Hello,

We make grounds-care machines and sell them from a catalogue to councils, contractors and estates. They keep asking for a radio-controlled tracked mower for banks too steep to walk on, with a light dozer blade for snow and loose soil in winter. We expect to build 300 a year.

It should cut 550 mm wide, at a height set from the transmitter anywhere between 25 and 150 mm. It has to work on banks of up to 45 degrees, climb them at 2.5 km/h, and travel at 4.5 km/h on the level. It must hold itself still on the bank when nobody is driving it. A stop button on the machine must halt the tracks, the engine and everything else that moves.

The dozer blade should cover the full width of the tracks, stand a push of 1,700 N at its edge, and lift at least 140 mm clear of the ground.

Our customers move these machines on small trailers and through garden gates. Please stay within 1,400 mm long with the blade in any position, 1,050 mm wide, 600 mm high and 220 kg.

Please use the petrol engine that our dealers already service. It is a 225 cc, 4.5 kW unit with a vertical shaft, 25 mm in diameter and 62 mm long with an 8 mm key. It is held by three M8 bolts on a 203 mm circle, and the shaft turns at 3,000 rpm.

The machine will see rain, wet grass, dust and hidden stones. It is kept in unheated sheds and repaired by its owners with ordinary hand tools.

Kind regards

---

**What a 45 degree bank asks for**

I set the design mass at 180 kg. My tally of the pieces runs nearer 192 kg, so I size the drives for that. At 45 degrees the slope pulls with 192 × 9.81 × 0.707 = 1,332 N, and rolling drag at a tenth of the load on the ground adds 133 N. Each track must therefore pull 733 N. On the level, at a grip of 0.9, the tracks can push 192 × 9.81 × 0.9 = 1,700 N, which is the dozer load in the brief.

**The engine rides on the deck**

The engine could stand on the frame and drive the cutter by belt. But the cutter must move at least 125 mm up and down, and a belt between two upright shafts can't follow that. I put the engine on the deck with the cutter straight on its shaft.

That also settles the track drive. Shafts from a moving engine to the sprockets would have to telescope and swing, while electric leads only need slack. A V-belt above the deck turns a generator at 3,000 × 90/71 = 3,800 rpm. It gives 70 A at 28 V, against 62 A for both track motors at rated load. The generator can take about half of the engine's 4.5 kW, so the cutter is short of power on a long, steep climb in thick grass. What the cut takes there must be measured; if too much, the batteries must carry the climb. Two 12 V, 30 Ah batteries cover the peaks.

**Tracks with a high sprocket**

Without its plug, each gearmotor reaches 112 mm inward from the frame's side. At wheel height, two of them would leave 600 − 224 = 376 mm for a 550 mm cut. So the sprocket sits at 280 mm, above the deck's sides, and the track becomes a triangle round two idlers and a middle roller.

The bought track is 150 wide with 32 links of 60 mm. Eleven teeth give a pitch radius of 105 mm, and the climb then takes 733 × 0.105 = 77 N m. A 750 W motor gives 2.39 N m at 3,000 rpm; through 38:1 at 0.92 that is 83 N m at 3.1 km/h. Field weakening to 4,800 rpm gives 5 km/h on the level. The spring-applied brake holds 5 × 38 = 190 N m at the sprocket. At the brake's 190 N m, the key presses the hub with 15.2 kN over 3 × 32 mm, or 158 MPa, and ductile iron yields only above 220.

The wheels run on pairs of sealed 6204 bearings. There is no suspension. The end axles slide in slots, and M10 rods tension the track from outside.

**Lifting the deck level**

A deck hinged at one end is simpler, but with the cutter 366 mm from that end, a 125 mm change of cut tilts it by 20 degrees. Four bell cranks in a parallelogram keep it level. Their long arms are 270 mm, and 41 degrees of swing takes the cut from 180 down to 10 mm.

When the machine climbs 45 degrees nose first, the deck's weight swings these arms back until they hang plumb, 270 × 0.707 = 191 mm below their pivots. On lugs 37 mm tall the deck would ride at 33 mm there, too high for a 25 mm cut. So the lugs are 57 mm tall, as is the eye that keeps the deck's leads on the pin's axis, and the cut comes down to 180 − (191 − 24) = 13 mm.

The loaded deck weighs about 41 kg. Fully raised, the actuators need 41 × 9.81 × 269/77 = 1,405 N, plus a little for the cranks, and two of 1,500 N lift it. Each rod's eye is a slot with 15 mm of lost motion, so the ground can raise the deck and, within that slack, the actuators can't press it down. At a low cut it floats on four skids whose soles lie 8 mm below the blades.

Across a bank, each 6 mm arm takes about 71 N sideways: 71 × 135 / 180 = 53 MPa. Long bronze bushes keep the arms square. I expect about 4 mm of sway, and the nearest axle heads are 7 mm away.

For stones, two short blades swing on a carrier and fold back; a rigid bar would pass the blow to the crankshaft. A blade of about 0.25 kg pulls with some 5 kN at speed. A plain 12 mm pilot on its bolt takes that at 5,000/113 = 44 MPa, off the thread.

**The dozer and its one actuator**

Two arms pivot on the rails, and one actuator runs from the front tube to the blade's back. At ground level the full push, the blade's weight and some snow ask 5.6 kN of it on a 95 mm lever. Fully raised the lever shrinks to 40 mm and the same push asks 7.1 kN. I specify 5,000 N moving and 10,000 N held. That is my least certain bought part: a casing of this size with a 38 mm motor may well give only 1,500 to 2,000 N. The supplier must confirm both ratings, or a larger unit goes in.

**An open frame for a small shop**

The engine rises through the middle of the frame, so a folded tub with a floor is out. I use two 80 × 30 × 3 rails, mitred to a front tube of the same section, with a small rear tube and 4 mm side plates that tie the rails to the folded track beams.

At 300 a year, press tools have little work to do. Plates are laser cut, folded where needed and welded, which asks for flat blanks and open bends. Wheels and sprockets are sand cast in ductile iron with 2 degrees of draft, and only their working faces are machined. Mild steel serves for most of the frame and deck. S355 goes into the side plates, cranks and dozer, and 450 HB wear steel into the dozer's edge. Pins, axles and bushes are turned.

Batteries, breakers, contactor, motor controller and relay board sit in a rear box under a hinged lid. A swapped lead could set the wrong part moving, so each plug is keyed to its own power socket on the relay board, and its lead is marked. The four leads to the deck loop past the left rear crank's pivot and enter the deck along its pin's axis, so that the lift mostly twists them.

**Putting it together**

The frame is welded and coated first, then takes wheels, gearmotors and sprockets. Engine, generator and cutter go on the deck at a bench. The frame hangs on a hoist while the deck comes in from below and is pinned to the cranks. Then come tie rods, lift actuators, the box's contents and lid, and the hood. The leads are tied to length and the lift is run through its stroke before the hood goes on. Tracks and dozer come last. The hood comes off with the tracks in place, and the blade comes off by two bolts and a pin.

**Check against the brief**

- Cut: met. The width is 550 mm, and the height on the level runs from 10 to 180 mm. Climbing 45 degrees nose first, the deck still comes down to 13 mm.
- Climbing 45 degrees: speed is met, 3.1 km/h against 2.5. Torque isn't shown: 83 N m tops 77 by 8%, on a guessed drag and gearbox loss. Both must be measured; at 42:1 the gearbox would give 92 N m and still 4.5 km/h on the level. Grip is missed: at 0.9 the tracks slip at 39 to 42 degrees, so 45 needs lugs that bite. Steel studs must lift it above tan 45° + 0.1 = 1.1 in a test on wet grass, since the rolling drag may hang on the grip too, and will mark the turf. I estimate that the machine tips rearward at 48 degrees with the deck raised, a thin margin, and at about 40 without the blade, when it must climb rear first. The rear idlers must move back, on longer beams and tracks, until both angles are well above 45; how far has to be worked out, with 1,400 − 1,235 = 165 mm to spare. The track then wraps less of the sprocket, so it must be tested for skipping teeth at the brake's 190 N m. The engine's maker must confirm its oiling at that angle.
- Across 45 degrees: tipping is met, since it needs a centre of mass higher than a track's 385 mm from the middle, and engine, batteries and gearmotors are centred lower. Grip is missed as on the climb, so the studs must pass sideways too.
- Level speed: met, 5 km/h against 4.5.
- Holding on the bank: met by the brakes, 190 N m against 70. Above 42 degrees the grip is missed here too, until the studs pass their test.
- Stop button: met for the tracks, engine, actuators and fan. It drops the track contactor, so the brakes fall in, cuts the actuators and earths the ignition. The cutter has no brake, so how long it runs on is to be tested. It needs one, on hub or flywheel, that the same circuit lets fall in. The electrical box's small cooling fan would keep running on a feed of its own, so it is fed through the button too.
- Dozer: the width is met at 920 mm, equal to the tracks, and so is the lift, at 160 mm. The 1,700 N push hangs on the actuator's rating and is to be tested. With 94 N of rolling drag a side, it also takes (850 + 94) × 0.105 = 99 N m at each sprocket, above the rated 83, so the motors can give it only for short spells. Studs that grip at 1.1 raise the push to 192 × 9.81 × 1.1 = 2,072 N, and the test must go that far.
- Size: met. Length is 1,154 mm with the blade just off the ground and about 1,235 with it raised; width is 920, and height 544 with the throttle lever upright, within 1,400, 1,050 and 600.
- Mass: met, at 180 to 192 kg against 220.
- Engine: met. A stand on the deck takes its three bolts on the 203 mm circle, and the cutter's keyed hub fits its 25 mm shaft. The 24 V starter is my assumption, for its maker to confirm.
- Weather: to be tested. The box has open vents, and the squeeze of its foam seals is unproven. If water gets in, the vents need hoods. A start after a frosty night in a shed belongs in the test.
- Hidden stones: to be tested, for blade impact and for what flies past the flaps.
- Hand tools: met for the hood, the blade and the track tension. Not shown for the belt, the pressed bearings and the deck, which needs a hoist; a trial strip-down must settle them.

Some other weak spots stay open. The raised blade clears only 21 degrees at the foot of a bank, in reverse too, so its stroke or arms must change. Across a steep bank the deck's leads may pass their neighbours by only 1.5 mm, so I want to see that on the first machine. The thread length of the flap bolts also needs a look.

Open points, not yet in the model below:

- The studs, rear idlers, dozer's clearance and cutter brake hold up its release.
- The added mass must keep the climb's 77 N m under 83.

design.py (build123d, millimetres) builds the pieces and their assembly, and ends with product, the parts list, where each made piece names the folder of its shop programs. Its other words: bodies: what moves as one, the first standing still; joins: how the copies of a body hold; joints: a tree, each at 0 in the pose drawn; stops: copies that meet at the end of a range; loops: pins that close a linkage; couples: gears, screws, belts and cables; rolls: how it runs on the floor; cables: drawn only; order: each copy with the way it comes from, and how far; show: about six seconds of the product at work; along: threaded on before the wire is fixed; yearly: how many are made in a year; spec: the ratings, loads, sizes and flows of such a product; drives: what moves each axis; tools: tool points with their payload. Part 1 of 4:

FILE: design.py
"""Radio-controlled tracked slope mower, 550 mm cut, with a dozer blade. X forward, Y left, Z up; the deck stands fully raised."""

from itertools import pairwise
from math import acos, atan2, cos, degrees, dist, hypot, pi, radians, sin, tan

from build123d import *


SIDES = (-1, 1)  # right, left
COVER_T, SHEET_T, PLATE_T, LEVER_T = 2, 3, 4, 6
EDGE_BREAK = 0.3  # on the large plates and covers that a hand meets; small pieces are tumbled
CLEAR = {3: 3.4, 4: 4.5, 5: 5.5, 6: 6.6, 8: 9, 10: 11, 12: 13}  # clearance holes, ISO 273

# Frame
FRAME_Y = 300
RAIL_W, RAIL_H, RAIL_WALL, RAIL_R = 30, 80, 3, 4
RAIL_TOP, RAIL_REAR, FRAME_FRONT, FRAME_REAR = 328, -118, 365, -305
RAIL_OUT = FRAME_Y - PLATE_T
RAIL_Y, RAIL_Z = RAIL_OUT - RAIL_W / 2, RAIL_TOP - RAIL_H / 2
FRONT_TUBE_X = FRAME_FRONT - RAIL_W / 2
REAR_TUBE, REAR_TUBE_WALL, REAR_TUBE_R, VENT_D, STUD_HOLE = 30, 2, 3, 4, 6
SIDE_FRONT, SIDE_BOTTOM = 206, 128
RIB_X, RIB_SLIM, GUSSET_X, GUSSET_FOOT = 200, 5, (-282, -78), 62

# Undercarriage: rubber track 150 x 60 x 32 links
TRACK_Y, TRACK_W, TRACK_PITCH, TRACK_LINKS = 385, 150, 60, 32
TRACK_T, CORD_DEPTH, CARCASS_T, HORN_H, HORN_Y = 26, 10, 16, 22, 26
IDLER_R, ROLLER_R, REAR_IDLER_X, FRONT_IDLER_X = 82, 66, -310, 291
IDLER_Z, ROLLER_Z = IDLER_R + TRACK_T, ROLLER_R + TRACK_T
AXLES = ((REAR_IDLER_X, IDLER_Z), (0, ROLLER_Z), (FRONT_IDLER_X, IDLER_Z))
RIM_W, RIM_T, WEB_T, WHEEL_HUB_R, WHEEL_RIBS, DRAFT, CAST_R = 32, 7, 6, 31, 6, 2, 3  # the rims fill the gap between the track's horns to 1.3 a side
BEARING_BORE, BEARING_D, BEARING_W = 20, 47, 14  # 6204-2RS C3 in N7 seats
SEAT_D, WHEEL_BORE, SPACER_L, SPACER_BORE, AXLE_D, JOURNAL_D = BEARING_D - 0.02, 41, 14, 20.25, 25, BEARING_BORE - 0.01
WHEEL_W = 2 * BEARING_W + SPACER_L
BEAM_OUT, BEAM_TOP, BEAM_BOTTOM, BEAM_END, BEAM_END_R = 424, 150, 71, 310, 35
BEAM_W = BEAM_OUT - FRAME_Y
AXLE_SLOT, WHEEL_SLOT_W, WHEEL_SLOT_FROM, ROLLER_SLOT = (246, 320), 40, 170, 124
AXLE_SHOULDER = TRACK_Y - WHEEL_W / 2 - FRAME_Y - PLATE_T
AXLE_L, AXLE_THREAD, AXLE_DRILLED = BEAM_W - 2 * PLATE_T - 0.5, 24, 30
LUG_X, TENSION_OUT, TENSIONER_LIP, TENSION_ROD_L = 205, 15, 24, 115

# Track drive
SPROCKET = (-188, 280)
TEETH, ROOT_R, TIP_R, TOOTH_W, RING_W = 11, 95, 107, 18, 28
SPROCKET_HUB_R, SPROCKET_HUB = 25, (-32, 15)
SHAFT_D, KEY_W, KEY_H, KEY_L, KEY_DEPTH, KEYWAY_TO = 25, 8, 7, 40, 4, 15.8  # DIN 6885 A 8 x 7
MOTOR_RISE, MOTOR_R, MOTOR_L, GEAR_CASE_T = 72, 54, 112, 35
MOTOR_BOLTS = ((-50, 24), (50, 24), (-42, -20), (42, -20))
SHAFT_SEAT = TRACK_Y + SPROCKET_HUB[0] - FRAME_Y
SHAFT_END, END_WASHER = TRACK_Y + SPROCKET_HUB[1] - FRAME_Y - 1, (10.5, 32, 5)

# Deck lift: four bell cranks in a parallelogram
FRONT_PIVOT, REAR_PIVOT = (288, 304), (-15, 304)
CRANK_PIN, CRANK_TOP, CRANK_BLEND = (5, 78), (43, 106), (-4, 127, -35)
CRANK_END, CRANK_KNEE = (-269, -24), (-170, -28)
CRANK_Y, CHEEK_Y, CROSS_TUBE_D, CROSS_TUBE_WALL = 254, 300, 20, 3
PIVOT_D, PIVOT_PLAY, PIVOT_HEAD, PIVOT_HEAD_T = 16, 0.1, 22, 3
BUSH_SEAT, BUSH_L, BUSH_TIGHT, BUSH_COLLAR_D, BUSH_COLLAR = 20, 20, 0.05, 26, 8
CRANK_BOSS_D, CRANK_BOSS_L = 30, BUSH_L - LEVER_T
CRANK_BOSS_Y = CRANK_Y + LEVER_T / 2 - BUSH_L
SIDE_PLAY, END_PLAY = 1, 0.5  # between weldments, and under a clevis pin's clip
CLIP_GROOVE, CLIP_T = 12, 1.3  # DIN 6799 12
CRANK_PIN_GRIP = RAIL_OUT - CRANK_BOSS_Y + SIDE_PLAY
CRANK_PIN_L, CROSS_TUBE_L = CRANK_PIN_GRIP + 5, 2 * CHEEK_Y + LEVER_T + 4
DECK_PIN_L, DECK_PIN_THREAD, DECK_PIN_DRILLED = BUSH_L + BUSH_COLLAR + 2 * SIDE_PLAY, 16, 22
PIN_D, PIN_HOLE = 8, 8.2  # clevis pins
CLEVIS_W, CLEVIS_REACH, CLEVIS_SLOT = 16, 48, 32  # DIN 71752 G8 x 32
TIE_ROD_L = 235
ACTUATOR_Y, ACTUATOR_FOOT, ROD_D, EYE_W, FORK_GAP = RAIL_Y, (85, 356), 20, 16, 17
NOSE_X, MOTOR_UP, ROD_L, GLAND = 136, 38, 105, (22, 46, 25)
FORK_Y, FORK_W = (FORK_GAP + PLATE_T) / 2, FORK_GAP + 2 * PLATE_T
LIFT_STROKE, DOZER_STROKE = (-53.5, 0), (-28, 4)  # 10 to 180 of cut; the dozer 23 degrees up and 2 down
FLOAT = 15  # a slot in each lift rod's eye lets the ground raise the deck by 40 or more

# Deck and cutter
DECK_TOP, DECK_BOTTOM, SKIRT_BOTTOM, DECK_Y = 223, 172, 176, 286
DECK_X, DECK_KNEES = (-353, -305, 309, 335), (200, 208)
DECK_LUG_Y = CRANK_BOSS_Y - BUSH_COLLAR - SIDE_PLAY - LEVER_T / 2
SKID_X, SKID_SOLE, SKID_W, SKID_RAMP, SKID_ANGLE = (-220, 230), 100, 28, 28, 30
FLAP_W, FLAP_T, FLAP_SECTIONS, FLAP_BOLTS, FLAP_PITCH, STRIP_W = 550, 3, 5, 11, 50, 18
FLAP_BOLT_Z, FLAP_DROP = (193, 185), (55, 91)  # front, rear; folded under its skirt, neither reaches the blades
ENGINE_X, ENGINE_Z, ENGINE_PCD = 13, DECK_TOP + 27, 203
CRANK_SEAT = (8, 62)  # shoulder and end of the stock 25 x 62 (2 7/16 inch) crankshaft, below the mounting face
STOOL_X, STOOL_Y, STOOL_H, STOOL_BORE = (-295, 140), 125, ENGINE_Z - DECK_TOP, 70
GENERATOR_X, GENERATOR_BOLTS, GENERATOR_FOOT, GENERATOR_R, GENERATOR_H = -195, (88, 140), 7, 56, 78
BELT_TAKE_UP, BELT_SLACKEN = 6, 14  # how far the generator slides back and forward
CUT_D, CUT_Z, BLADE_PIVOT, BLADE_T, BEVEL, WING_ANGLE = 550, 180, 150, 4, 25, 25
BLADE_SWING = (-172, 117.5)  # until the wing meets the carrier
BLADE_SHOULDER, BLADE_PILOT, BLADE_BOLT_L = BLADE_T + 0.5, 12, 25
CARRIER_Z, CARRIER_T, CARRIER_BOLT_R, SPIGOT_D, SPIGOT_L = CUT_Z + BLADE_SHOULDER, 5, 31, 35.8, 2.5
HUB_Z, HUB_D, HUB_STEP, HUB_THREAD, HUB_DRILLED = CARRIER_Z + CARRIER_T, 80, 26, 22, 28
HUB_L = ENGINE_Z - CRANK_SEAT[0] - HUB_Z
RETAINER_D, RETAINER_PILOT, RETAINER_T, RETAINER_RIM, RETAINER_BORE = 44, 35, 5, 2, 10
PULLEY_D, SMALL_PULLEY_D, PULLEY_W, BELT_W, BELT_H, GROOVE_DEPTH, GROOVE_ANGLE = 94, 75, 16, 9.7, 8, 11, 38  # ISO 4183 SPZ, datum 90 and 71
BELT_Z = HUB_Z + HUB_L - PULLEY_W / 2
GUARD_BOLTS = [(STOOL_X[0] + 12, side * 80) for side in SIDES]
ENGINE_BOLTS = [(ENGINE_PCD / 2 * cos(radians(a)), ENGINE_PCD / 2 * sin(radians(a))) for a in (0, 120, 240)]
ENGINE_HOLES = [(ENGINE_X + x, y) for x, y in ENGINE_BOLTS]
GENERATOR_HOLES = [(GENERATOR_X + a * GENERATOR_BOLTS[0] / 2, b * GENERATOR_BOLTS[1] / 2) for a in SIDES for b in SIDES]

# Dozer
DOZER_PIVOT, DOZER_FOOT, DOZER_EYE, DOZER_ARM_Y = (319, 288), (413, 355), (580, 294), 301
DOZER_W, DOZER_CENTRE, DOZER_R, DOZER_ARC, DOZER_FLAT, DOZER_CORNER = 920, (934, 198), 335, (22.5, -25), 22, 80
DOZER_T = 5
DOZER_BACK = DOZER_R + DOZER_T
EDGE_W, DOZER_RIB_Y, DOZER_RIB_DEPTH = 50, 376, 26
STIFFENER, STIFFENER_L, STIFFENER_ANGLE, BRACE_Z = 25, 410, 9.5, 178
BOSS_D, BOSS_PLAY, BOSS_L, SLEEVE_D, SLEEVE_BORE, SLEEVE_L = 25, 0.2, 31, 21.8, 16.5, LEVER_T + 2 * SIDE_PLAY

# Lamp bar
SHELF_TOP, SHELF_FRONT, SHELF_Y, SHELF_BOTTOM = 334, 407, 270, 287
SHELF_BOLTS, SHELF_BOLT_Z = (-222, -49, 49, 222), 303
CRUSH_D, CRUSH_HOLE, CRUSH_L = 16, 16.25, RAIL_W - RAIL_WALL  # sleeves in the front tube
CAGE = ((115, 0), (176, 106), (301, 106), (301, 71), (267, 0))  # y, and height over the shelf
CAGE_REAR, CAGE_SCREW_UP, GRILLE_SLOTS, GRILLE_PITCH, GRILLE_FIRST = 348, 20, 6, 14, 18
LAMP_X, LAMP_Y, LAMP_RISE, LAMP_D = 389, 214, 54, 72

# Electrical box and hood
BOX_REAR, BOX_TOP, BOX_FLOOR, BOX_CREASE_X, BOX_CREASE_Z = -497, 476, 247, -392, 385
BOX_Y, WALL_X, FLOOR_Z = FRAME_Y - SHEET_T, FRAME_REAR - SHEET_T, BOX_FLOOR + SHEET_T
LID_BOTTOM, LID_GAP, LID_SCREWS, LID_SCREW_Z = 243, 10, (-262, 0, 262), 264
HINGE_AXIS, HINGE_Y, HINGE_Z, HINGE_PITCH, LID_OPEN = (WALL_X - LID_GAP / 2, 472), 200, 462, 30, 112
LID_FLANGE_Z, LIP_TOP, SEAL, SIDE_SEAL = 445, 277, (15, 10), (8, 10)
GUTTER_Z, GUTTER_DRAIN_Y, DRAIN_D, DRAINS = LID_FLANGE_Z + 1 + SEAL[1], 288, 6, ((140, 578), (-400, 0))
METER_Y, ROCKER_Y, PILOT_Y, BUTTON_Y, AERIAL_Y, STOP_X = 208, 118, 30, (-49, -129), -209, -363
METER_HOLE, ROCKER_HOLE, PANEL_HOLE = (28.5, 58.5), (28, 22), 22.5  # the round holes are IEC 60947-5-1 D22
FAN, FAN_SIZE, FAN_T, FAN_HOLES, VENTS = (-412, 330), 80, 25, 71.5, 16
HOOD_TOP, HOOD_FRONT, HOOD_BOTTOM, HOOD_FLANGE, HOOD_CUT = 477, -36, RAIL_TOP + 1, 20, (-138, 158)
HOOD_BOLT_X, HOOD_BOLT_Z, HOOD_EAR = -296, 339, 10
THROTTLE, THROTTLE_LEAN, THROTTLE_SCREWS = (-93, 450), 15, ((-18, -8), (18, -8))
BATTERY, BATTERY_X, BATTERY_Y, PAD_T = (166, 175, 125), -400, (191, 16), 3
BAR_BOLTS, TRAY_LIP, TRAY_PLAY = (-82, 289), 15, 0.5
BATTERY_PAIR = (BATTERY[0], BATTERY_Y[0] - BATTERY_Y[1] + BATTERY[1])
POST = (53, 62, 14)  # a battery's terminals: from its middle, and their height
CONTROLLER, CONTROLLER_HOLES, PLUG_X, CONTROLLER_PLUGS = (-437, -178), (84, 132), 25, range(-45, 46, 18)
BLOCK, BLOCK_PITCH, CONTACTOR, EAR_PITCH = (-351, -252), (20, 12), (-345, -132), 68
DIN_RAIL, BREAKER_W, RAIL_SCREWS = (-133, 392), 18, 74  # EN 60715 TH35
BOARD, BOARD_SIZE, BOARD_HOLES, BOARD_T, STANDOFF_L = (-236, 371), (110, 130), (100, 120), 1.6, 8
SOCKETS = {"supply": (-47, -3), "right lift": (-39, -58), "left lift": (-25, -58), "dozer": (-10, -58), "right lamp": (-37, 58), "left lamp": (-23, 58), "starter": (-7, 58), "ignition": (12, 58),
           "contactor": (32, 58), "fan": (47, -22), "stop": (47, 24), "receiver": (-47, 24), "controller": (-47, 36), "panel": (44.5, 8)}  # on the relay board
RECEIVER, AERIAL_SOCKET, SOLENOID, SMALL_PITCH = (165, 412), (11, 7, 24), (100, 412), 50
GROMMETS, GROMMET_Z, GROMMET_HOLE = (-62, 25, 245), 412, 32
CABLE_EYE = (-108, 238, 425)  # on each rail, under the hood
LOOM_HOLE, LOOM_EYE_R, LOOM_EYE_FOOT, LOOM_EYE_H = 22, 15, 22, 37  # the small eyes that hold the bights to the deck; the deck's own is taller
ARM_EYES, DECK_LOOM_Y, THROTTLE_EYE = (45, 140), 140, (196, 320)  # along the left rear crank from its pivot, on the deck, and behind the front tube
LOOP_START, LOOP_END, TWIST_L = 48, (6, 10), 26  # the loom's service loop, from the cable eye and from that pivot, and its run along the deck pin's axis
LIFT_BIGHT = ((-38, 268, 428), (-28, 278, 410))  # a lift actuator's lead leaves the hood here and hangs slack outside the rear crank

# ISO 4017 and 4032: across flats, head, nut, lock nut; ISO 7089: bore, outside, thickness; ISO 7045: head and its height
HEX = {4: (7, 2.8, 3.2, 5), 5: (8, 3.5, 4.7, 6.2), 6: (10, 4, 5.2, 7), 8: (13, 5.3, 6.8, 9.2), 10: (16, 6.4, 8.4, 11.4), 12: (18, 7.5, 10.8, 14.4), 16: (24, 10, 14.8, 19.6)}
WASHER = {6: (6.4, 12, 1.6), 8: (8.4, 16, 1.6), 10: (10.5, 20, 2), 12: (13, 24, 2.5), 16: (17, 30, 3)}
WELD_NUT = {5: (9, 4.2), 6: (10, 5)}  # DIN 928: across flats, height
PAN = {3: (5.6, 2.4), 4: (8, 3.1), 5: (9.5, 3.7)}
UP = (Align.CENTER, Align.CENTER, Align.MIN)
DOWN = (Align.CENTER, Align.CENTER, Align.MAX)


def polar(radius, angle, centre=(0, 0)):
    return centre[0] + radius * cos(radians(angle)), centre[1] + radius * sin(radians(angle))


def heading(a, b):
    return degrees(atan2(b[1] - a[1], b[0] - a[0]))


def plus(a, b):
    return a[0] + b[0], a[1] + b[1]


def less(a, b):
    return a[0] - b[0], a[1] - b[1]


def outline(*corners):
    """A face through corners (x, y); a third number rounds that corner."""
    points, runs = [Vector(*c[:2]) for c in corners], []
    for k, (corner, p) in enumerate(zip(corners, points)):
        a, b = (points[k - 1] - p).normalized(), (points[(k + 1) % len(points)] - p).normalized()
        r, half = corner[2] if len(corner) > 2 else 0, acos(a.dot(b)) / 2
        runs.append((p + a * r / tan(half), p + (a + b).normalized() * (r / sin(half) - r), p + b * r / tan(half)) if r else (p,))
    edges = []
    for run, following in zip(runs, runs[1:] + runs[:1]):
        edges += [Edge.make_three_point_arc(*run)] if len(run) == 3 else []
        edges += [Edge.make_line(run[-1], following[0])] if (run[-1] - following[0]).length > 1e-6 else []
    face = Face(Wire(edges))
    return face if face.normal_at().Z > 0 else -face


def inset(points, t):
    """A line of points moved t to its left."""
    ways = [heading(a, b) for a, b in pairwise(points)]
    turns = [(after - before + 180) % 360 - 180 for before, after in zip(ways[:1] + ways, ways + ways[-1:])]
    return [polar(t / cos(radians(turn / 2)), before + 90 + turn / 2, p) for p, before, turn in zip(points, ways[:1] + ways, turns)]


def folded(points, t, r=None):
    """The section of a sheet whose one face runs through points; the metal lies to the left, and bends have the inside radius r (t if left out)."""
    r, near, far = r or t, list(points), inset(points, t)
    for k in range(1, len(points) - 1):
        left = (heading(*points[k:k + 2]) - heading(*points[k - 1:k + 1])) % 360 < 180
        near[k], far[k] = (*near[k], r + t * left), (*far[k], r + t * (not left))
    return outline(*near, *far[::-1])


def cut_edges(sheet, t):
    """The square edges along the cuts of a sheet t thick, on both of its faces."""
    normals = {}
    for face in sheet.faces():
        for edge in face.edges():
            normals.setdefault(edge, []).append(face.normal_at(edge @ 0.5))
    return [edge for edge, meeting in normals.items() if meeting[0].dot(meeting[-1]) < 0.5 and abs(edge.length - t) > 0.1]


def spans(circles):
    """For circles (x, y, r) in anticlockwise order: the direction of the outward normal on the common tangent from each to the next."""
    return [heading(a, b) - degrees(acos((a[2] - b[2]) / dist(a[:2], b[:2]))) for a, b in zip(circles, circles[1:] + circles[:1])]


def hull(*circles):
    """The face that a band round circles (x, y, r), anticlockwise, encloses; one with a negative radius presses the band in."""
    normals, edges = spans(circles), []
    for k, (c, out) in enumerate(zip(circles, normals)):
        wrap, following = (out - normals[k - 1]) % 360 - 360 * (c[2] < 0), circles[(k + 1) % len(circles)]
        edges.append(Edge.make_three_point_arc(*(polar(c[2], out - wrap * f, c) for f in (1, 0.5, 0))))
        edges.append(Edge.make_line(polar(c[2], out, c), polar(following[2], out, following)))
    return Face(Wire(edges))


def band(circles, section):
    """The straights and arcs of an endless band round circles; its section is drawn outward (x) and across (y)."""
    normals, solids = spans(circles), []
    for k, (c, out) in enumerate(zip(circles, normals)):
        following = circles[(k + 1) % len(circles)]
        start, end = polar(c[2], out, c), polar(following[2], out, following)
        face = Plane(start, x_dir=polar(1, out), z_dir=polar(1, out - 90)) * section
        solids += [Solid.extrude(face, Vector(less(end, start))), Solid.revolve(face, (out - normals[k - 1]) % 360, Axis((*c[:2], 0), (0, 0, -1)))]
    return solids


def facing(point, way, x_dir=None):
    """A place at point whose Z points along way."""
    return Location(Plane(point, x_dir=x_dir or ((0, 1, 0) if abs(way[0]) > 0.99 else (1, 0, 0)), z_dir=way))


def upright(point, y, angle=0):
    """A place for a piece drawn in side view: its X forward and Y up, turned by angle, at point (x, z)."""
    return Pos(point[0], y, point[1]) * Rot(90, 0, 0) * Rot(0, 0, angle)


def outward(point, y, side):
    """A place at point (x, z), y from the middle on that side, whose Z points out and whose Y points up."""
    return facing((point[0], side * y, point[1]), (0, side, 0), (-side, 0, 0))


def grid(size, centre=(0, 0)):
    return [(centre[0] + a * size[0] / 2, centre[1] + b * size[1] / 2) for a in SIDES for b in SIDES]


def pair(pitch, centre=(0, 0)):
    """Two points, pitch apart in the first coordinate."""
    return [(centre[0] + side * pitch / 2, centre[1]) for side in SIDES]


def ears(centre):
    return [(centre[0], centre[1] + side * EAR_PITCH / 2) for side in SIDES]


def on_dozer(radius, angle):
    """A point of the dozer's side view, by its angle above the level behind the centre of the blade's curve."""
    return polar(radius, 180 - angle, DOZER_CENTRE)


TRACK_WHEELS = ((REAR_IDLER_X, IDLER_Z, IDLER_R), (FRONT_IDLER_X, IDLER_Z, IDLER_R), (*SPROCKET, ROOT_R))
LIFT_EYE, REAR_EYE = plus(FRONT_PIVOT, CRANK_PIN), plus(REAR_PIVOT, CRANK_PIN)
DECK_EYES = (plus(FRONT_PIVOT, CRANK_END), plus(REAR_PIVOT, CRANK_END))
DECK_EYE_H, ARM_ANGLE = DECK_EYES[0][1] - DECK_TOP, heading((0, 0), CRANK_KNEE)
ACTUATORS = ((ACTUATOR_FOOT, LIFT_EYE, -ACTUATOR_Y), (ACTUATOR_FOOT, LIFT_EYE, ACTUATOR_Y), (DOZER_FOOT, DOZER_EYE, 0))
DECK_LINE = ((DECK_X[3], SKIRT_BOTTOM), (DECK_X[3], DECK_KNEES[1]), (DECK_X[2], DECK_TOP), (DECK_X[1], DECK_TOP), (DECK_X[0], DECK_KNEES[0]), (DECK_X[0], SKIRT_BOTTOM))
FLAP_ROWS = ((DECK_X[3], FLAP_BOLT_Z[0]), (DECK_X[0], FLAP_BOLT_Z[1]))
LID_LINE = ((WALL_X - LID_GAP, LID_FLANGE_Z), (WALL_X - LID_GAP, BOX_TOP), (BOX_CREASE_X, BOX_TOP), (BOX_REAR, BOX_CREASE_Z), (BOX_REAR, LID_BOTTOM))
CAGE_SCREW = facing((*polar(CAGE_SCREW_UP, heading(*CAGE[:2]), CAGE[0]), 0), (*polar(1, heading(*CAGE[:2]) + 90), 0), (0, 0, 1))
FLAP_HOLES = [(k - (FLAP_BOLTS - 1) / 2) * FLAP_PITCH for k in range(FLAP_BOLTS)]
PANEL_SLOPE = heading((BOX_REAR, BOX_CREASE_Z), (BOX_CREASE_X, BOX_TOP))
PANEL = Pos((BOX_REAR + BOX_CREASE_X) / 2, 0, (BOX_CREASE_Z + BOX_TOP) / 2) * Rot(0, -PANEL_SLOPE, 0)
ROUND_DEVICES = [*(PANEL * Pos(0, y) for y in (PILOT_Y, *BUTTON_Y, AERIAL_Y)), Pos(STOP_X, 0, BOX_TOP)]
HINGE_SCREWS = [p for side in SIDES for p in pair(HINGE_PITCH, (side * HINGE_Y, HINGE_Z))]
FLOOR_SCREWS = [*grid(CONTROLLER_HOLES, CONTROLLER), *ears(BLOCK), *ears(CONTACTOR)]
STUD_HOLES = [(-REAR_TUBE / 2, y, z - RAIL_TOP + REAR_TUBE / 2) for y, z in grid(BOARD_HOLES, BOARD) if z < RAIL_TOP]
WALL_SCREWS = [*pair(RAIL_SCREWS, DIN_RAIL), *pair(SMALL_PITCH, RECEIVER), *pair(SMALL_PITCH, SOLENOID)]


# ---------------------------------------------------------------- frame weldment

def make_right_rail():
    """Origin on the tube's axis, at the middle rollers; the front end is mitred."""
    with BuildPart() as part:
        with BuildSketch(Plane.YZ.offset(RAIL_REAR)):
            RectangleRounded(RAIL_W, RAIL_H, RAIL_R)
            RectangleRounded(RAIL_W - 2 * RAIL_WALL, RAIL_H - 2 * RAIL_WALL, RAIL_R - RAIL_WALL, mode=Mode.SUBTRACT)
        extrude(amount=FRAME_FRONT - RAIL_REAR)
        split(bisect_by=Plane((FRONT_TUBE_X, 0, 0), z_dir=(-1, -1, 0)))
        with BuildSketch(Plane.XZ):
            for (x, z), d in ((FRONT_PIVOT, PIVOT_D), (REAR_PIVOT, PIVOT_D), (DOZER_PIVOT, BOSS_D)):
                with Locations((x, z - RAIL_Z)):
                    Circle(d / 2)
        extrude(amount=RAIL_W, both=True, mode=Mode.SUBTRACT)
    return part.part


def make_left_rail():
    return mirror(make_right_rail(), Plane.XZ)


def make_front_tube():
    with BuildPart() as part:
        with BuildSketch(Plane.XZ):
            RectangleRounded(RAIL_W, RAIL_H, RAIL_R)
            RectangleRounded(RAIL_W - 2 * RAIL_WALL, RAIL_H - 2 * RAIL_WALL, RAIL_R - RAIL_WALL, mode=Mode.SUBTRACT)
        extrude(amount=RAIL_OUT, both=True)
        for side in SIDES:
            split(bisect_by=Plane((0, side * RAIL_Y, 0), z_dir=(1, -side, 0)))
        with BuildSketch(Plane.YZ):
            with Locations(*[(y, SHELF_BOLT_Z - RAIL_Z) for y in SHELF_BOLTS]):
                Circle(CLEAR[10] / 2)
        extrude(amount=RAIL_W, mode=Mode.SUBTRACT)
        with BuildSketch(Plane.YZ):
            with Locations(*[(y, SHELF_BOLT_Z - RAIL_Z) for y in SHELF_BOLTS]):
                Circle(CRUSH_HOLE / 2)
        extrude(amount=-RAIL_W, mode=Mode.SUBTRACT)
    return part.part


def make_crush_sleeve():
    """Keeps a bolt from flattening the front tube"""
    with BuildPart() as part:
        Cylinder(CRUSH_D / 2, CRUSH_L, align=DOWN)
        Hole(CLEAR[10] / 2)
    return part.part


def make_rear_tube():
    with BuildPart() as part:
        with BuildSketch(Plane.XZ):
            RectangleRounded(REAR_TUBE, REAR_TUBE, REAR_TUBE_R)
            RectangleRounded(REAR_TUBE - 2 * REAR_TUBE_WALL, REAR_TUBE - 2 * REAR_TUBE_WALL, REAR_TUBE_R - REAR_TUBE_WALL, mode=Mode.SUBTRACT)
        extrude(amount=RAIL_OUT, both=True)
        Cylinder(VENT_D / 2, REAR_TUBE, align=DOWN, mode=Mode.SUBTRACT)  # weld vent
        with Locations(*[facing(point, (-1, 0, 0)) for point in STUD_HOLES]):  # room for the tips of the board's lower standoffs
            Hole(STUD_HOLE / 2, REAR_TUBE_WALL)
    return part.part


def make_rail_cap():
    with BuildPart() as part:
        with BuildSketch():
            RectangleRounded(RAIL_W, RAIL_H, RAIL_R)
        extrude(amount=SHEET_T)
    return part.part


def make_side_plate(dressed=True):
    """Laps the rail and the track beam, and carries the gearmotor."""
    step = RAIL_TOP - 2 * RAIL_R
    with BuildPart() as part:
        with BuildSketch():
            add(outline((FRAME_REAR, SIDE_BOTTOM, 10), (SIDE_FRONT, SIDE_BOTTOM, 10), (SIDE_FRONT, step), (HOOD_FRONT + 8, step), (HOOD_FRONT, RAIL_TOP), (FRAME_REAR, RAIL_TOP)))
            with Locations(plus(SPROCKET, (0, MOTOR_RISE))):
                Circle(MOTOR_R + 2, mode=Mode.SUBTRACT)
            with Locations(*[plus(SPROCKET, p) for p in MOTOR_BOLTS]):
                Circle(CLEAR[8] / 2, mode=Mode.SUBTRACT)
            with Locations(REAR_PIVOT):  # lets the rear crank's pin through
                Circle(PIVOT_HEAD / 2 + 2, mode=Mode.SUBTRACT)
        extrude(amount=PLATE_T / 2, both=True)
        if dressed:
            chamfer(cut_edges(part.part, PLATE_T), EDGE_BREAK)
    return part.part


def make_track_beam(dressed=True):
    """A channel, open below. Origin on the floor under the inner flange's outer face; Y points out."""
    end_z = BEAM_BOTTOM + BEAM_END_R
    with BuildPart() as part:
        with BuildSketch(Plane.YZ):
            add(folded(((BEAM_W, BEAM_BOTTOM), (BEAM_W, BEAM_TOP), (0, BEAM_TOP), (0, BEAM_BOTTOM)), PLATE_T))
        extrude(amount=BEAM_END, both=True)
        for y in (0, BEAM_W - PLATE_T):
            with BuildSketch(Plane.XZ.offset(-y)):
                with Locations((0, end_z)):
                    SlotCenterToCenter(2 * BEAM_END, 2 * BEAM_END_R)
            extrude(amount=-PLATE_T)
        with BuildSketch(Plane.XZ):
            with Locations(*pair(sum(AXLE_SLOT), (0, IDLER_Z))):
                SlotCenterToCenter(AXLE_SLOT[1] - AXLE_SLOT[0], CLEAR[12])
            with Locations((0, ROLLER_Z)):
                Circle(CLEAR[12] / 2)
        extrude(amount=-BEAM_W, mode=Mode.SUBTRACT)
        with BuildSketch(Plane.XY.offset(BEAM_TOP)):
            with Locations((0, TRACK_Y - FRAME_Y)):
                RectangleRounded(ROLLER_SLOT, WHEEL_SLOT_W, 10)
            with Locations(*pair(2 * BEAM_END, (0, TRACK_Y - FRAME_Y))):
                RectangleRounded(2 * (BEAM_END - WHEEL_SLOT_FROM), WHEEL_SLOT_W, 10)
        extrude(amount=-PLATE_T, mode=Mode.SUBTRACT)
        if dressed:
            chamfer(cut_edges(part.part, PLATE_T), EDGE_BREAK)
    return part.part


def make_front_rib():
    """Stands on the beam; slim where the track passes, 5 clear of its edge."""
    with BuildPart() as part:
        with BuildSketch():
            add(outline((9, 0), (GUSSET_FOOT, 0), (GUSSET_FOOT, 8), (RIB_SLIM, 58, 20), (RIB_SLIM, 168, 3), (0, 168), (0, 9)))
        extrude(amount=PLATE_T / 2, both=True)
    return part.part


def make_gusset():
    with BuildPart() as part:
        with BuildSketch():
            add(outline((9, 0), (GUSSET_FOOT, 0), (GUSSET_FOOT, 8), (6, 146), (0, 146), (0, 9)))
        extrude(amount=PLATE_T / 2, both=True)
    return part.part


def make_tension_lug():
    with BuildPart() as part:
        with BuildSketch():
            add(outline((-17, 0), (17, 0), (17, 2 * TENSION_OUT, 12), (-17, 2 * TENSION_OUT, 12)))
            with Locations((0, TENSION_OUT)):
                Circle(CLEAR[10] / 2, mode=Mode.SUBTRACT)
        extrude(amount=LEVER_T / 2, both=True)
    return part.part


def make_dozer_boss():  # tapped M16 through
    with BuildPart() as part:
        Cylinder((BOSS_D - BOSS_PLAY) / 2, BOSS_L, align=DOWN)
        Hole(8)
        chamfer(part.edges().filter_by(GeomType.CIRCLE).group_by(SortBy.RADIUS)[-1], 0.5)
    return part.part


def make_actuator_bracket():
    drop = ACTUATOR_FOOT[1] - RAIL_TOP
    with BuildPart() as part:
        with BuildSketch():
            add(hull((0, 0, 10), (-43, 3 - drop, 3), (2, 3 - drop, 3)))
            Circle(PIN_HOLE / 2, mode=Mode.SUBTRACT)
        extrude(amount=PLATE_T / 2, both=True)
    return part.part


def make_hood_tab():  # tapped M6
    drop = HOOD_BOLT_Z - RAIL_TOP
    with BuildPart() as part:
        with BuildSketch():
            add(outline((-9, -drop), (9, -drop), (9, 9, 6), (-9, 9, 6)))
            Circle(3, mode=Mode.SUBTRACT)
        extrude(amount=LEVER_T / 2, both=True)
    return part.part


def make_cable_eye():
    """Stands on a rail and carries the loom in a grommet"""
    y, z = RAIL_Y - CABLE_EYE[1], RAIL_TOP - CABLE_EYE[2]
    with BuildPart() as part:
        with BuildSketch():
            add(hull((0, 0, GROMMET_HOLE / 2 + 6), (y - 9, z + 2, 2), (y + 9, z + 2, 2)))
            Circle(GROMMET_HOLE / 2, mode=Mode.SUBTRACT)
        extrude(amount=SHEET_T / 2, both=True)
    return part.part


def box_side(fan, dressed):
    """Stands 2 proud of the lid. The vents are teardrops round the fan's axis, with the lowest left out."""
    with BuildPart() as part:
        with BuildSketch():
            add(outline((FRAME_REAR, 172), (FRAME_REAR, BOX_TOP + 2), (BOX_CREASE_X - 1, BOX_TOP + 2, 2), (BOX_REAR - 2, BOX_CREASE_Z + 1, 2), (BOX_REAR - 2, LID_BOTTOM - 2, 3)))
            with Locations(FAN):
                Circle(1.5, mode=Mode.SUBTRACT)
                with PolarLocations(0, VENTS - 1, -90 + 360 / VENTS, 360 - 360 / VENTS):
                    add(hull((16, 0, 1.6), (34, 0, 3.6)), mode=Mode.SUBTRACT)
                if fan:
                    with GridLocations(FAN_HOLES, FAN_HOLES, 2, 2):
                        Circle(CLEAR[4] / 2, mode=Mode.SUBTRACT)
        extrude(amount=SHEET_T / 2, both=True)
        if dressed:
            chamfer(cut_edges(part.part, SHEET_T), EDGE_BREAK)
    return part.part


def make_right_box_side(dressed=True):
    return box_side(fan=True, dressed=dressed)


def make_left_box_side(dressed=True):
    return box_side(fan=False, dressed=dressed)


def make_box_tray(dressed=True):
    """Front wall, drained floor and the lip that the lid is screwed to. The gutter under the hinge drains forward, out of the box. The board's four holes are tapped M3."""
    lip = BOX_REAR + COVER_T
    with BuildPart() as part:
        with BuildSketch(Plane.XZ):
            add(folded(((lip, LIP_TOP), (lip, BOX_FLOOR), (FRAME_REAR, BOX_FLOOR), (FRAME_REAR, BOX_TOP - 2)), SHEET_T))
        extrude(amount=BOX_Y, both=True)
        if dressed:
            chamfer(cut_edges(part.part, SHEET_T), EDGE_BREAK)
        with BuildSketch(Plane.YZ.offset(lip)):
            with Locations(*[(y, LID_SCREW_Z) for y in LID_SCREWS]):
                Circle(CLEAR[5] / 2)
        extrude(amount=SHEET_T, mode=Mode.SUBTRACT)
        with BuildSketch(Plane.XY.offset(BOX_FLOOR)):
            for points, d in ((FLOOR_SCREWS, CLEAR[4]), ([(BATTERY_X, y) for y in BAR_BOLTS], CLEAR[6]), (grid(*DRAINS), DRAIN_D)):
                with Locations(*points):
                    Circle(d / 2)
        extrude(amount=SHEET_T, mode=Mode.SUBTRACT)
        with BuildSketch(Plane.YZ.offset(WALL_X)):
            for points, d in ((WALL_SCREWS + HINGE_SCREWS, CLEAR[4]), (grid(BOARD_HOLES, BOARD), 3), ([(y, GROMMET_Z) for y in GROMMETS], GROMMET_HOLE),
                              (pair(2 * GUTTER_DRAIN_Y, (0, GUTTER_Z + DRAIN_D / 2)), DRAIN_D)):
                with Locations(*points):
                    Circle(d / 2)
        extrude(amount=SHEET_T, mode=Mode.SUBTRACT)
    return part.part


# ---------------------------------------------------------------- covers

def make_lid(dressed=True):
    with BuildPart() as part:
        with BuildSketch(Plane.XZ):
            add(folded(LID_LINE, COVER_T))
        extrude(amount=BOX_Y - 1, both=True)
        with Locations(*ROUND_DEVICES):
            Cylinder(PANEL_HOLE / 2, 4 * COVER_T, mode=Mode.SUBTRACT)
        for y, size in ((METER_Y, METER_HOLE), (ROCKER_Y, ROCKER_HOLE)):
            with Locations(PANEL * Pos(0, y)):
                Box(*size, 4 * COVER_T, mode=Mode.SUBTRACT)
        for x, points, d in ((BOX_REAR, [(y, LID_SCREW_Z) for y in LID_SCREWS], CLEAR[6]), (WALL_X - LID_GAP - COVER_T, HINGE_SCREWS, CLEAR[4])):
            with BuildSketch(Plane.YZ.offset(x)):
                with Locations(*points):
                    Circle(d / 2)
            extrude(amount=COVER_T, mode=Mode.SUBTRACT)
        if dressed:
            chamfer(cut_edges(part.part, COVER_T), EDGE_BREAK)
    return part.part


def make_hood(dressed=True):
    """Covers the motors. Top and sides are flanged at the front, and the flanges meet in mitres. It comes off with the tracks on:
    the front bolts point forward over the rails, and the rear ones stand in open slots and are only slackened."""
    rear, bend, gap = FRAME_REAR + 1, 2 * COVER_T, 0.5
    root = HOOD_FRONT - bend
    with BuildPart() as part:
        with BuildSketch(Plane.YZ.offset(rear)):
            add(folded(((FRAME_Y, HOOD_BOTTOM), (FRAME_Y, HOOD_TOP), (-FRAME_Y, HOOD_TOP), (-FRAME_Y, HOOD_BOTTOM)), COVER_T))
        extrude(amount=root - rear)
        with BuildSketch(Plane.XZ):
            add(folded(((HOOD_FRONT, HOOD_TOP - HOOD_FLANGE), (HOOD_FRONT, HOOD_TOP), (root - 1, HOOD_TOP)), COVER_T))
        extrude(amount=FRAME_Y - bend - gap, both=True)
        with BuildSketch(Plane.XY.offset(HOOD_BOTTOM)):
            add(folded(((root - 1, -FRAME_Y), (HOOD_FRONT, -FRAME_Y), (HOOD_FRONT, HOOD_FLANGE - FRAME_Y)), COVER_T))
            mirror(about=Plane.XZ)
        extrude(amount=HOOD_TOP - bend - gap - HOOD_BOTTOM)
        with BuildSketch(Plane.YZ.offset(HOOD_FRONT - COVER_T)):
            y, z, run = FRAME_Y - bend, HOOD_TOP - bend, HOOD_FLANGE
            add(outline((y - gap, z), (y - gap - run, z - run), (y - run, z - gap - run), (y, z - gap), (y, z)))
            mirror(about=Plane.YZ)
        extrude(amount=COVER_T, mode=Mode.SUBTRACT)
        with BuildSketch(Plane.YZ.offset(HOOD_FRONT - COVER_T)):  # ears for the front bolts
            edge, top = FRAME_Y - HOOD_FLANGE, HOOD_BOLT_Z + HOOD_EAR
            add(outline((edge, HOOD_BOTTOM), (edge, top + HOOD_EAR), (RAIL_Y - HOOD_EAR, top, 6), (RAIL_Y - HOOD_EAR, HOOD_BOTTOM, 4)))
            mirror(about=Plane.YZ)
        extrude(amount=COVER_T)
        with Locations(*[facing((HOOD_FRONT, side * RAIL_Y, HOOD_BOLT_Z), (1, 0, 0)) for side in SIDES]):
            Hole(CLEAR[6] / 2, COVER_T)
        with BuildSketch(Plane.XY.offset(HOOD_TOP)):
            add(outline((0, -HOOD_CUT[1]), (0, HOOD_CUT[1]), (*HOOD_CUT, 25), (HOOD_CUT[0], -HOOD_CUT[1], 25)))
        extrude(amount=-HOOD_FLANGE, mode=Mode.SUBTRACT)
        with BuildSketch(Plane.XZ):
            with Locations(plus(SPROCKET, (0, MOTOR_RISE))):
                Circle(MOTOR_R + 7)
            with Locations((SPROCKET[0], HOOD_BOTTOM)):
                Rectangle(2 * (MOTOR_R + 7), 2 * (SPROCKET[1] + MOTOR_RISE - HOOD_BOTTOM))
            with Locations((HOOD_BOLT_X, HOOD_BOTTOM)):
                SlotCenterToCenter(2 * (HOOD_BOLT_Z - HOOD_BOTTOM), CLEAR[6], rotation=90)
        extrude(amount=FRAME_Y, both=True, mode=Mode.SUBTRACT)
        with BuildSketch(Plane.XZ):
            with Locations(*[plus(THROTTLE, p) for p in THROTTLE_SCREWS]):
                Circle(CLEAR[5] / 2)
        extrude(amount=-FRAME_Y, mode=Mode.SUBTRACT)
        if dressed:  # the narrow reliefs at the two front corners stay as cut
            corners = [(HOOD_FRONT, side * FRAME_Y, HOOD_TOP) for side in SIDES]
            chamfer([edge for edge in cut_edges(part.part, COVER_T) if all(dist(edge.center(), c) > 3 * bend for c in corners)], EDGE_BREAK)
    return part.part


def make_battery_bar():
    length = BAR_BOLTS[1] - BAR_BOLTS[0]
    with BuildPart() as part:
        with BuildSketch():
            RectangleRounded(30, length + 14, 4)
            with GridLocations(0, length, 1, 2):
                Circle(CLEAR[6] / 2, mode=Mode.SUBTRACT)
        extrude(amount=PLATE_T)
    return part.part


def make_battery_tray():
    """Four lips keep the batteries from sliding on a slope; the corners stay open to drain"""
    half = [size / 2 + TRAY_PLAY + COVER_T for size in BATTERY_PAIR]
    with BuildPart() as part:
        Box(2 * half[0] - 4 * COVER_T, 2 * half[1] - 4 * COVER_T, COVER_T, align=UP)
        for plane, across, length in ((Plane.XZ, *half), (Plane.YZ, *half[::-1])):
            with BuildSketch(plane):
                add(folded(((-across, TRAY_LIP), (-across, 0), (across, 0), (across, TRAY_LIP)), COVER_T))
            extrude(amount=length - 12, both=True)
    return part.part


def make_battery_pad():
    with BuildPart() as part:
        with BuildSketch():
            RectangleRounded(BATTERY_PAIR[0] - 2 * COVER_T, BATTERY_PAIR[1] - 2 * COVER_T, 8)
        extrude(amount=PAD_T)
    return part.part


def make_relay_board():
    with BuildPart() as part:
        with BuildSketch():
            Rectangle(*BOARD_SIZE)
            with GridLocations(*BOARD_HOLES, 2, 2):
                Circle(1.6, mode=Mode.SUBTRACT)
        extrude(amount=BOARD_T)
    return part.part


# ---------------------------------------------------------------- wheels

def wheel_casting(radius, stock=0):
    """Hub, web and rim with their draft, parted in the web's middle; stock lies on the tread and the hub's faces."""
    lean, hub, rim = tan(radians(DRAFT)), WHEEL_W / 2 + stock, RIM_W / 2
    inner, tread = radius - RIM_T, radius + stock
    half = ((WHEEL_HUB_R - hub * lean, hub), (WHEEL_HUB_R, WEB_T / 2, CAST_R), (inner, WEB_T / 2, CAST_R), (inner + rim * lean, rim, 1.5), (tread, rim))
    with BuildPart() as part:
        with BuildSketch(Plane.XZ):
            crown = [(tread + rim * lean, 0)] if stock else []
            add(outline((0, hub), *half, *crown, *[(p[0], -p[1], *p[2:]) for p in half[::-1]], (0, -hub)))
        revolve(axis=Axis.Z)
        with BuildSketch(Plane.YZ.offset(WHEEL_HUB_R - 4)):
            side = ((7, WEB_T / 2), (2.8, WEB_T / 2, CAST_R), (2.4, rim - 2, 2), (-2.4, rim - 2, 2), (-2.8, WEB_T / 2, CAST_R), (-7, WEB_T / 2))
            add(outline(*side, *[(-p[0], -p[1], *p[2:]) for p in side]))
        rib = extrude(amount=inner - WHEEL_HUB_R + 6, mode=Mode.PRIVATE)
        with PolarLocations(0, WHEEL_RIBS):
            add(rib)
    return part.part


def wheel(radius):
    with BuildPart() as part:
        add(wheel_casting(radius))
        Hole(WHEEL_BORE / 2)
        for side in SIDES:  # 6204 seats with a lead-in
            with Locations(facing((0, 0, side * WHEEL_W / 2), (0, 0, side))):
                Cylinder(SEAT_D / 2, BEARING_W, align=DOWN, mode=Mode.SUBTRACT)
                Cone(SEAT_D / 2, SEAT_D / 2 + 0.8, 0.8, align=DOWN, mode=Mode.SUBTRACT)
    return part.part


def make_idler():
    return wheel(IDLER_R)


def make_roller():
    return wheel(ROLLER_R)

def make_axle():
    """Z runs outward from the inner flange. Both ends are tapped M12"""
    big, small = AXLE_D / 2, JOURNAL_D / 2
    with BuildPart() as part:
        with BuildSketch(Plane.XZ):
            Polygon((0, 0), (big - 0.5, 0), (big, 0.5), (big, AXLE_SHOULDER), (small, AXLE_SHOULDER), (small, AXLE_L - 1), (small - 1, AXLE_L), (0, AXLE_L), align=None)
        revolve(axis=Axis.Z)
        with Locations(Pos(0, 0, AXLE_L), Rot(180, 0, 0)):
            Hole(6, AXLE_THREAD)
            Hole(5.1, AXLE_DRILLED)
    return part.part


def tube(outside, bore, length, edge=0.5):
    with BuildPart() as part:
        Cylinder(outside / 2, length, align=UP)
        Hole(bore / 2)
        chamfer(part.edges().filter_by(GeomType.CIRCLE).group_by(SortBy.RADIUS)[-1], edge)
    return part.part


def make_spacer():
    return tube(AXLE_D, SPACER_BORE, SPACER_L, 0.3)


def make_tensioner():
    """An angle tab under the axle bolt; its rod is welded to the lip."""
    with BuildPart() as part:
        with BuildSketch(Plane.XZ):
            add(folded(((-16, 0), (TENSIONER_LIP, 0), (TENSIONER_LIP, TENSION_OUT + 11)), PLATE_T))
        extrude(amount=18, both=True)
        Hole(CLEAR[12] / 2)
    return part.part


def drafted(face, height, grow):
    """Face drawn both ways from the parting; its edges lean in (or out, if it is a window) by grow."""
    end = Face(face.outer_wire().offset_2d(grow, kind=Kind.INTERSECTION))
    return Solid.make_loft([Pos(0, 0, -height) * end.outer_wire(), face.outer_wire(), Pos(0, 0, height) * end.outer_wire()], ruled=True)


def sprocket_casting(stock=0):
    """A toothed rim with a raised ring, a web with three kidney windows, and the hub; stock lies on the hub's faces."""
    lean, ring, tooth = tan(radians(DRAFT)), RING_W / 2, TOOTH_W / 2
    low, high = SPROCKET_HUB[0] - stock, SPROCKET_HUB[1] + stock
    half = ((SPROCKET_HUB_R, 4, CAST_R), (76, 4, CAST_R), (77, ring, 2), (84, ring, 2), (85, tooth, 2), (ROOT_R - tooth * lean, tooth))
    with BuildPart() as part:
        with BuildSketch(Plane.XZ):
            add(outline((0, high), (SPROCKET_HUB_R - high * lean, high), *half, (ROOT_R, 0), *[(p[0], -p[1], *p[2:]) for p in half[::-1]], (SPROCKET_HUB_R + low * lean, low), (0, low)))
        revolve(axis=Axis.Z)
        with PolarLocations(0, TEETH):
            add(drafted(outline((ROOT_R - 7, -18), (TIP_R, -7, 4), (TIP_R, 7, 4), (ROOT_R - 7, 18)), tooth - 1, -0.3))
        with PolarLocations(0, 3, 60):
            add(drafted(hull((50, -25, 12), (55, 0, 16), (50, 25, 12)), 5, 0.3), mode=Mode.SUBTRACT)
    return part.part


def make_sprocket():
    with BuildPart() as part:
        add(sprocket_casting())
        Hole(SHAFT_D / 2)
        Box(KEYWAY_TO, KEY_W, 100, align=(Align.MIN, Align.CENTER, Align.CENTER), mode=Mode.SUBTRACT)
        with Locations((0, 0, SPROCKET_HUB[0])):
            Cone(SHAFT_D / 2 + 0.8, SHAFT_D / 2, 0.8, align=UP, mode=Mode.SUBTRACT)
    return part.part


# ---------------------------------------------------------------- deck lift

def crank(front, dressed):
    """A bell crank about the origin. The long arm is cranked to pass under the motor; the front ones reach up to the cross tube."""
    with BuildPart() as part:
        with BuildSketch():
            add(hull((0, 0, 18), (*CRANK_KNEE, 15)))
            add(hull((*CRANK_KNEE, 15), (*CRANK_END, 15)))
            if front:
                add(hull((0, 0, 18), (*CRANK_TOP, 16), CRANK_BLEND, (*CRANK_PIN, 13)))
                with Locations(CRANK_TOP):
                    Circle(CROSS_TUBE_D / 2 + 0.15, mode=Mode.SUBTRACT)
            else:
                add(hull((0, 0, 18), (*CRANK_PIN, 13)))
            with Locations((0, 0), CRANK_END):
                Circle(BUSH_SEAT / 2, mode=Mode.SUBTRACT)
            with Locations(CRANK_PIN):
                Circle(PIN_HOLE / 2, mode=Mode.SUBTRACT)
        extrude(amount=LEVER_T / 2, both=True)
        if dressed:
            chamfer([edge for face in part.faces().filter_by(Plane.XY) for edge in face.outer_wire().edges()], EDGE_BREAK)
    return part.part


def make_front_crank(dressed=True):
    return crank(front=True, dressed=dressed)


def make_rear_crank(dressed=True):
    return crank(front=False, dressed=dressed)


def make_cheek():
    """Holds the actuator's pin from outside; drawn about the crank's pivot."""
    with BuildPart() as part:
        with BuildSketch():
            add(hull((*CRANK_PIN, 13), (*CRANK_TOP, 16), CRANK_BLEND))
            for point, d in ((CRANK_PIN, PIN_HOLE), (CRANK_TOP, CROSS_TUBE_D + 0.3)):
                with Locations(point):
                    Circle(d / 2, mode=Mode.SUBTRACT)
        extrude(amount=LEVER_T / 2, both=True)
    return part.part


def make_cross_tube():
    with BuildPart() as part:
        Cylinder(CROSS_TUBE_D / 2, CROSS_TUBE_L)
        Hole(CROSS_TUBE_D / 2 - CROSS_TUBE_WALL)
    return part.part


def make_crank_boss():
    """Lengthens a bush's seat, so that both ends of a crank's arm hold the deck against swaying on a bank"""
    return tube(CRANK_BOSS_D, BUSH_SEAT, CRANK_BOSS_L)


def make_bush():
    """Pressed into a crank and its boss; the collar is its thrust face and spacer"""
    bore, seat, collar = PIVOT_D / 2, (BUSH_SEAT + BUSH_TIGHT) / 2, BUSH_COLLAR_D / 2
    with BuildPart() as part:
        with BuildSketch(Plane.XZ):
            Polygon((bore, -BUSH_L), (seat - 0.4, -BUSH_L), (seat, 0.4 - BUSH_L), (seat, 0), (collar, 0), (collar, BUSH_COLLAR), (bore, BUSH_COLLAR), align=None)
        revolve(axis=Axis.Z)
    return part.part


def make_crank_pin():
    r, groove, end = (PIVOT_D - PIVOT_PLAY) / 2, CRANK_PIN_GRIP + CLIP_T + 0.05, CRANK_PIN_L
    with BuildPart() as part:
        with BuildSketch(Plane.XZ):
            Polygon((0, PIVOT_HEAD_T), (PIVOT_HEAD / 2 - 0.5, PIVOT_HEAD_T), (PIVOT_HEAD / 2, PIVOT_HEAD_T - 0.5), (PIVOT_HEAD / 2, 0), (r, 0), (r, -CRANK_PIN_GRIP),
                    (CLIP_GROOVE / 2, -CRANK_PIN_GRIP), (CLIP_GROOVE / 2, -groove), (r, -groove), (r, 1 - end), (r - 1, -end), (0, -end), align=None)
        revolve(axis=Axis.Z)
    return part.part


def make_deck_pin():
    """A journal with a hexagon head, tapped M10, that a bolt draws against the deck's lug"""
    with BuildPart() as part:
        Cylinder((PIVOT_D - PIVOT_PLAY) / 2, DECK_PIN_L, align=DOWN)
        chamfer(part.edges().sort_by(Axis.Z)[0], 0.5)
        with BuildSketch():
            RegularPolygon(PIVOT_HEAD / 2, 6, major_radius=False)
        extrude(amount=PIVOT_HEAD_T)
        with Locations(facing((0, 0, -DECK_PIN_L), (0, 0, -1))):
            Hole(5, DECK_PIN_THREAD)
            Hole(4.25, DECK_PIN_DRILLED)
    return part.part


# ---------------------------------------------------------------- deck and cutter

def make_deck(dressed=True):
    """Closed over the cutting chamber: only the hub comes through, in a close hole."""
    with BuildPart() as part:
        with BuildSketch(Plane.XZ):
            add(folded(DECK_LINE, SHEET_T))
        extrude(amount=DECK_Y - SHEET_T, both=True)
        if dressed:
            chamfer(cut_edges(part.part, SHEET_T), EDGE_BREAK)
        with BuildSketch(Plane.XY.offset(DECK_TOP)):
            with Locations((ENGINE_X, 0)):
                Circle(PULLEY_D / 2 + 2)
            with Locations(*ENGINE_HOLES):
                Circle(CLEAR[8] / 2)
        extrude(amount=-SHEET_T, mode=Mode.SUBTRACT)
        with Locations(*[facing((x, y, z), (x, 0, 0)) for x, z in FLAP_ROWS for y in FLAP_HOLES]):  # tapped M6
            Hole(3, SHEET_T)
    return part.part


def make_deck_side(dressed=True):
    """Its lower edge runs level with the skids' soles, and ramps up to the skirts."""
    ramp = 20
    with BuildPart() as part:
        with BuildSketch():
            add(outline(DECK_LINE[0], *[(*p, 2 * SHEET_T) for p in DECK_LINE[1:-1]], DECK_LINE[-1], (DECK_X[0] + ramp, DECK_BOTTOM), (DECK_X[3] - ramp, DECK_BOTTOM)))
        extrude(amount=SHEET_T / 2, both=True)
        if dressed:
            chamfer(cut_edges(part.part, SHEET_T), EDGE_BREAK)
    return part.part


def make_skid():
    """A shoe in each corner of the deck, outside the blades' circle. At a low cut the deck floats on them, with the blades 8 above their soles"""
    rear, front = pair(SKID_SOLE)
    with BuildPart() as part:
        with BuildSketch(Plane.XZ):
            add(folded((polar(SKID_RAMP, 180 - SKID_ANGLE, rear), rear, front, polar(SKID_RAMP, SKID_ANGLE, front)), PLATE_T))
        extrude(amount=SKID_W / 2, both=True)
    return part.part


def make_engine_stool():
    """Carries engine and generator, and houses their belt above the deck. It is open at the rear, for the belt"""
    rear, front = STOOL_X
    root = front - 2 * SHEET_T
    with BuildPart() as part:
        with BuildSketch(Plane.YZ.offset(rear)):
            add(folded(((STOOL_Y, 0), (STOOL_Y, STOOL_H), (-STOOL_Y, STOOL_H), (-STOOL_Y, 0)), SHEET_T))
        extrude(amount=root - 1 - rear)
        with BuildSketch(Plane.XZ):
            add(folded(((front, 0), (front, STOOL_H), (root - 2, STOOL_H)), SHEET_T))
        extrude(amount=STOOL_Y - 2 * SHEET_T - 1, both=True)
        with BuildSketch(Plane.XY.offset(STOOL_H)):
            add(hull(*[(GENERATOR_X + x, 0, SMALL_PULLEY_D / 2 + 3) for x in (-BELT_TAKE_UP, BELT_SLACKEN)]))
            for points, d in (([(ENGINE_X, 0)], STOOL_BORE), (ENGINE_HOLES, CRUSH_HOLE), (GENERATOR_HOLES + GUARD_BOLTS, CLEAR[6])):
                with Locations(*points):
                    Circle(d / 2)
        extrude(amount=-SHEET_T, mode=Mode.SUBTRACT)
    return part.part


def make_deck_lug():
    with BuildPart() as part:
        with BuildSketch():
            add(hull((0, 0, 15), (-18, 2 - DECK_EYE_H, 2), (18, 2 - DECK_EYE_H, 2)))
            Circle(CLEAR[10] / 2, mode=Mode.SUBTRACT)
        extrude(amount=LEVER_T / 2, both=True)
    return part.part


def loom_eye(height):
    """Holds one end of a bight, which is tied in its grommet"""
    with BuildPart() as part:
        with BuildSketch():
            add(hull((0, 0, LOOM_EYE_R), *[(side * (LOOM_EYE_FOOT / 2 - 2), 2 - height, 2) for side in SIDES]))
            Circle(LOOM_HOLE / 2, mode=Mode.SUBTRACT)
        extrude(amount=SHEET_T / 2, both=True)
    return part.part


def make_loom_eye():
    return loom_eye(LOOM_EYE_H)


def make_deck_eye():
    """As high as a deck lug, so that it lies on the pin's axis"""
    return loom_eye(DECK_EYE_H)


def make_belt_guard():
    """An angle that shuts the stool's rear end"""
    rear, top = STOOL_X[0] - 2 * COVER_T, STOOL_H + COVER_T
    with BuildPart() as part:
        with BuildSketch(Plane.XZ):
            add(folded(((GUARD_BOLTS[0][0] + 10, top), (rear, top), (rear, 1)), COVER_T))
        extrude(amount=STOOL_Y, both=True)
        with Locations(*GUARD_BOLTS):
            Hole(CLEAR[6] / 2)
    return part.part


def flap(drop):
    """Rubber, slit into sections that trail on the ground at a low cut; origin at the middle bolt."""
    with BuildPart() as part:
        with BuildSketch():
            add(outline((-FLAP_W / 2, -drop, 2), (FLAP_W / 2, -drop, 2), (FLAP_W / 2, STRIP_W / 2, 2), (-FLAP_W / 2, STRIP_W / 2, 2)))
            with Locations((0, -drop)):
                with GridLocations(FLAP_W / FLAP_SECTIONS, 0, FLAP_SECTIONS - 1, 1):
                    SlotOverall(2 * (drop - STRIP_W / 2), FLAP_T, rotation=90, mode=Mode.SUBTRACT)
            with Locations(*[(y, 0) for y in FLAP_HOLES]):
                Circle(CLEAR[6] / 2, mode=Mode.SUBTRACT)
        extrude(amount=FLAP_T)
    return part.part


def make_front_flap():
    return flap(FLAP_DROP[0])


def make_flap():
    return flap(FLAP_DROP[1])


def strip(hole, dressed):
    with BuildPart() as part:
        with BuildSketch():
            RectangleRounded(FLAP_W - 10, STRIP_W, 2)
        extrude(amount=SHEET_T)
        if dressed:
            chamfer(cut_edges(part.part, SHEET_T), EDGE_BREAK)
        with Locations(*[(y, 0) for y in FLAP_HOLES]):
            Hole(hole / 2)
    return part.part


def make_flap_strip(dressed=True):
    return strip(CLEAR[6], dressed)


def make_backing_strip(dressed=True):
    """Welded inside the skirt and tapped M6 with it, for 6 of thread"""
    return strip(6, dressed)


def vee(radius, z, depth):
    """The section of an SPZ groove, or of its belt, that reaches in from radius."""
    root = BELT_W / 2 - depth * tan(radians(GROOVE_ANGLE / 2))
    return outline((radius, z - BELT_W / 2), (radius, z + BELT_W / 2), (radius - depth, z + root), (radius - depth, z - root))


def make_cutter_hub():
    """Keyed on the crankshaft. A spigot centres the carrier, the wide part fills the deck's hole, and a groove above the deck drives the generator"""
    with BuildPart() as part:
        with BuildSketch(Plane.XZ):
            Polygon((SHAFT_D / 2, -SPIGOT_L), (SPIGOT_D / 2 - 0.5, -SPIGOT_L), (SPIGOT_D / 2, 0.5 - SPIGOT_L), (SPIGOT_D / 2, 0), (HUB_D / 2, 0), (HUB_D / 2, HUB_STEP),
                    (PULLEY_D / 2, HUB_STEP), (PULLEY_D / 2, HUB_L), (SHAFT_D / 2 + 0.8, HUB_L), (SHAFT_D / 2, HUB_L - 0.8), align=None)
            add(vee(PULLEY_D / 2, BELT_Z - HUB_Z, GROOVE_DEPTH), mode=Mode.SUBTRACT)
        revolve(axis=Axis.Z)
        Box(KEYWAY_TO, KEY_W, 3 * HUB_L, align=(Align.MIN, Align.CENTER, Align.CENTER), mode=Mode.SUBTRACT)
        with Locations(*[facing((0, side * CARRIER_BOLT_R, 0), (0, 0, -1)) for side in SIDES]):  # tapped M8
            Hole(4, HUB_THREAD)
            Hole(3.4, HUB_DRILLED)
    return part.part


def make_retainer():
    """Clamps the hub on the crankshaft; its rim reaches under the carrier, which so cannot come off with its own bolts"""
    with BuildPart() as part:
        Cylinder(RETAINER_PILOT / 2, RETAINER_T, align=UP)
        with Locations((0, 0, RETAINER_T)):
            Cylinder(RETAINER_D / 2, RETAINER_RIM, align=DOWN)
        Hole(RETAINER_BORE / 2)
    return part.part
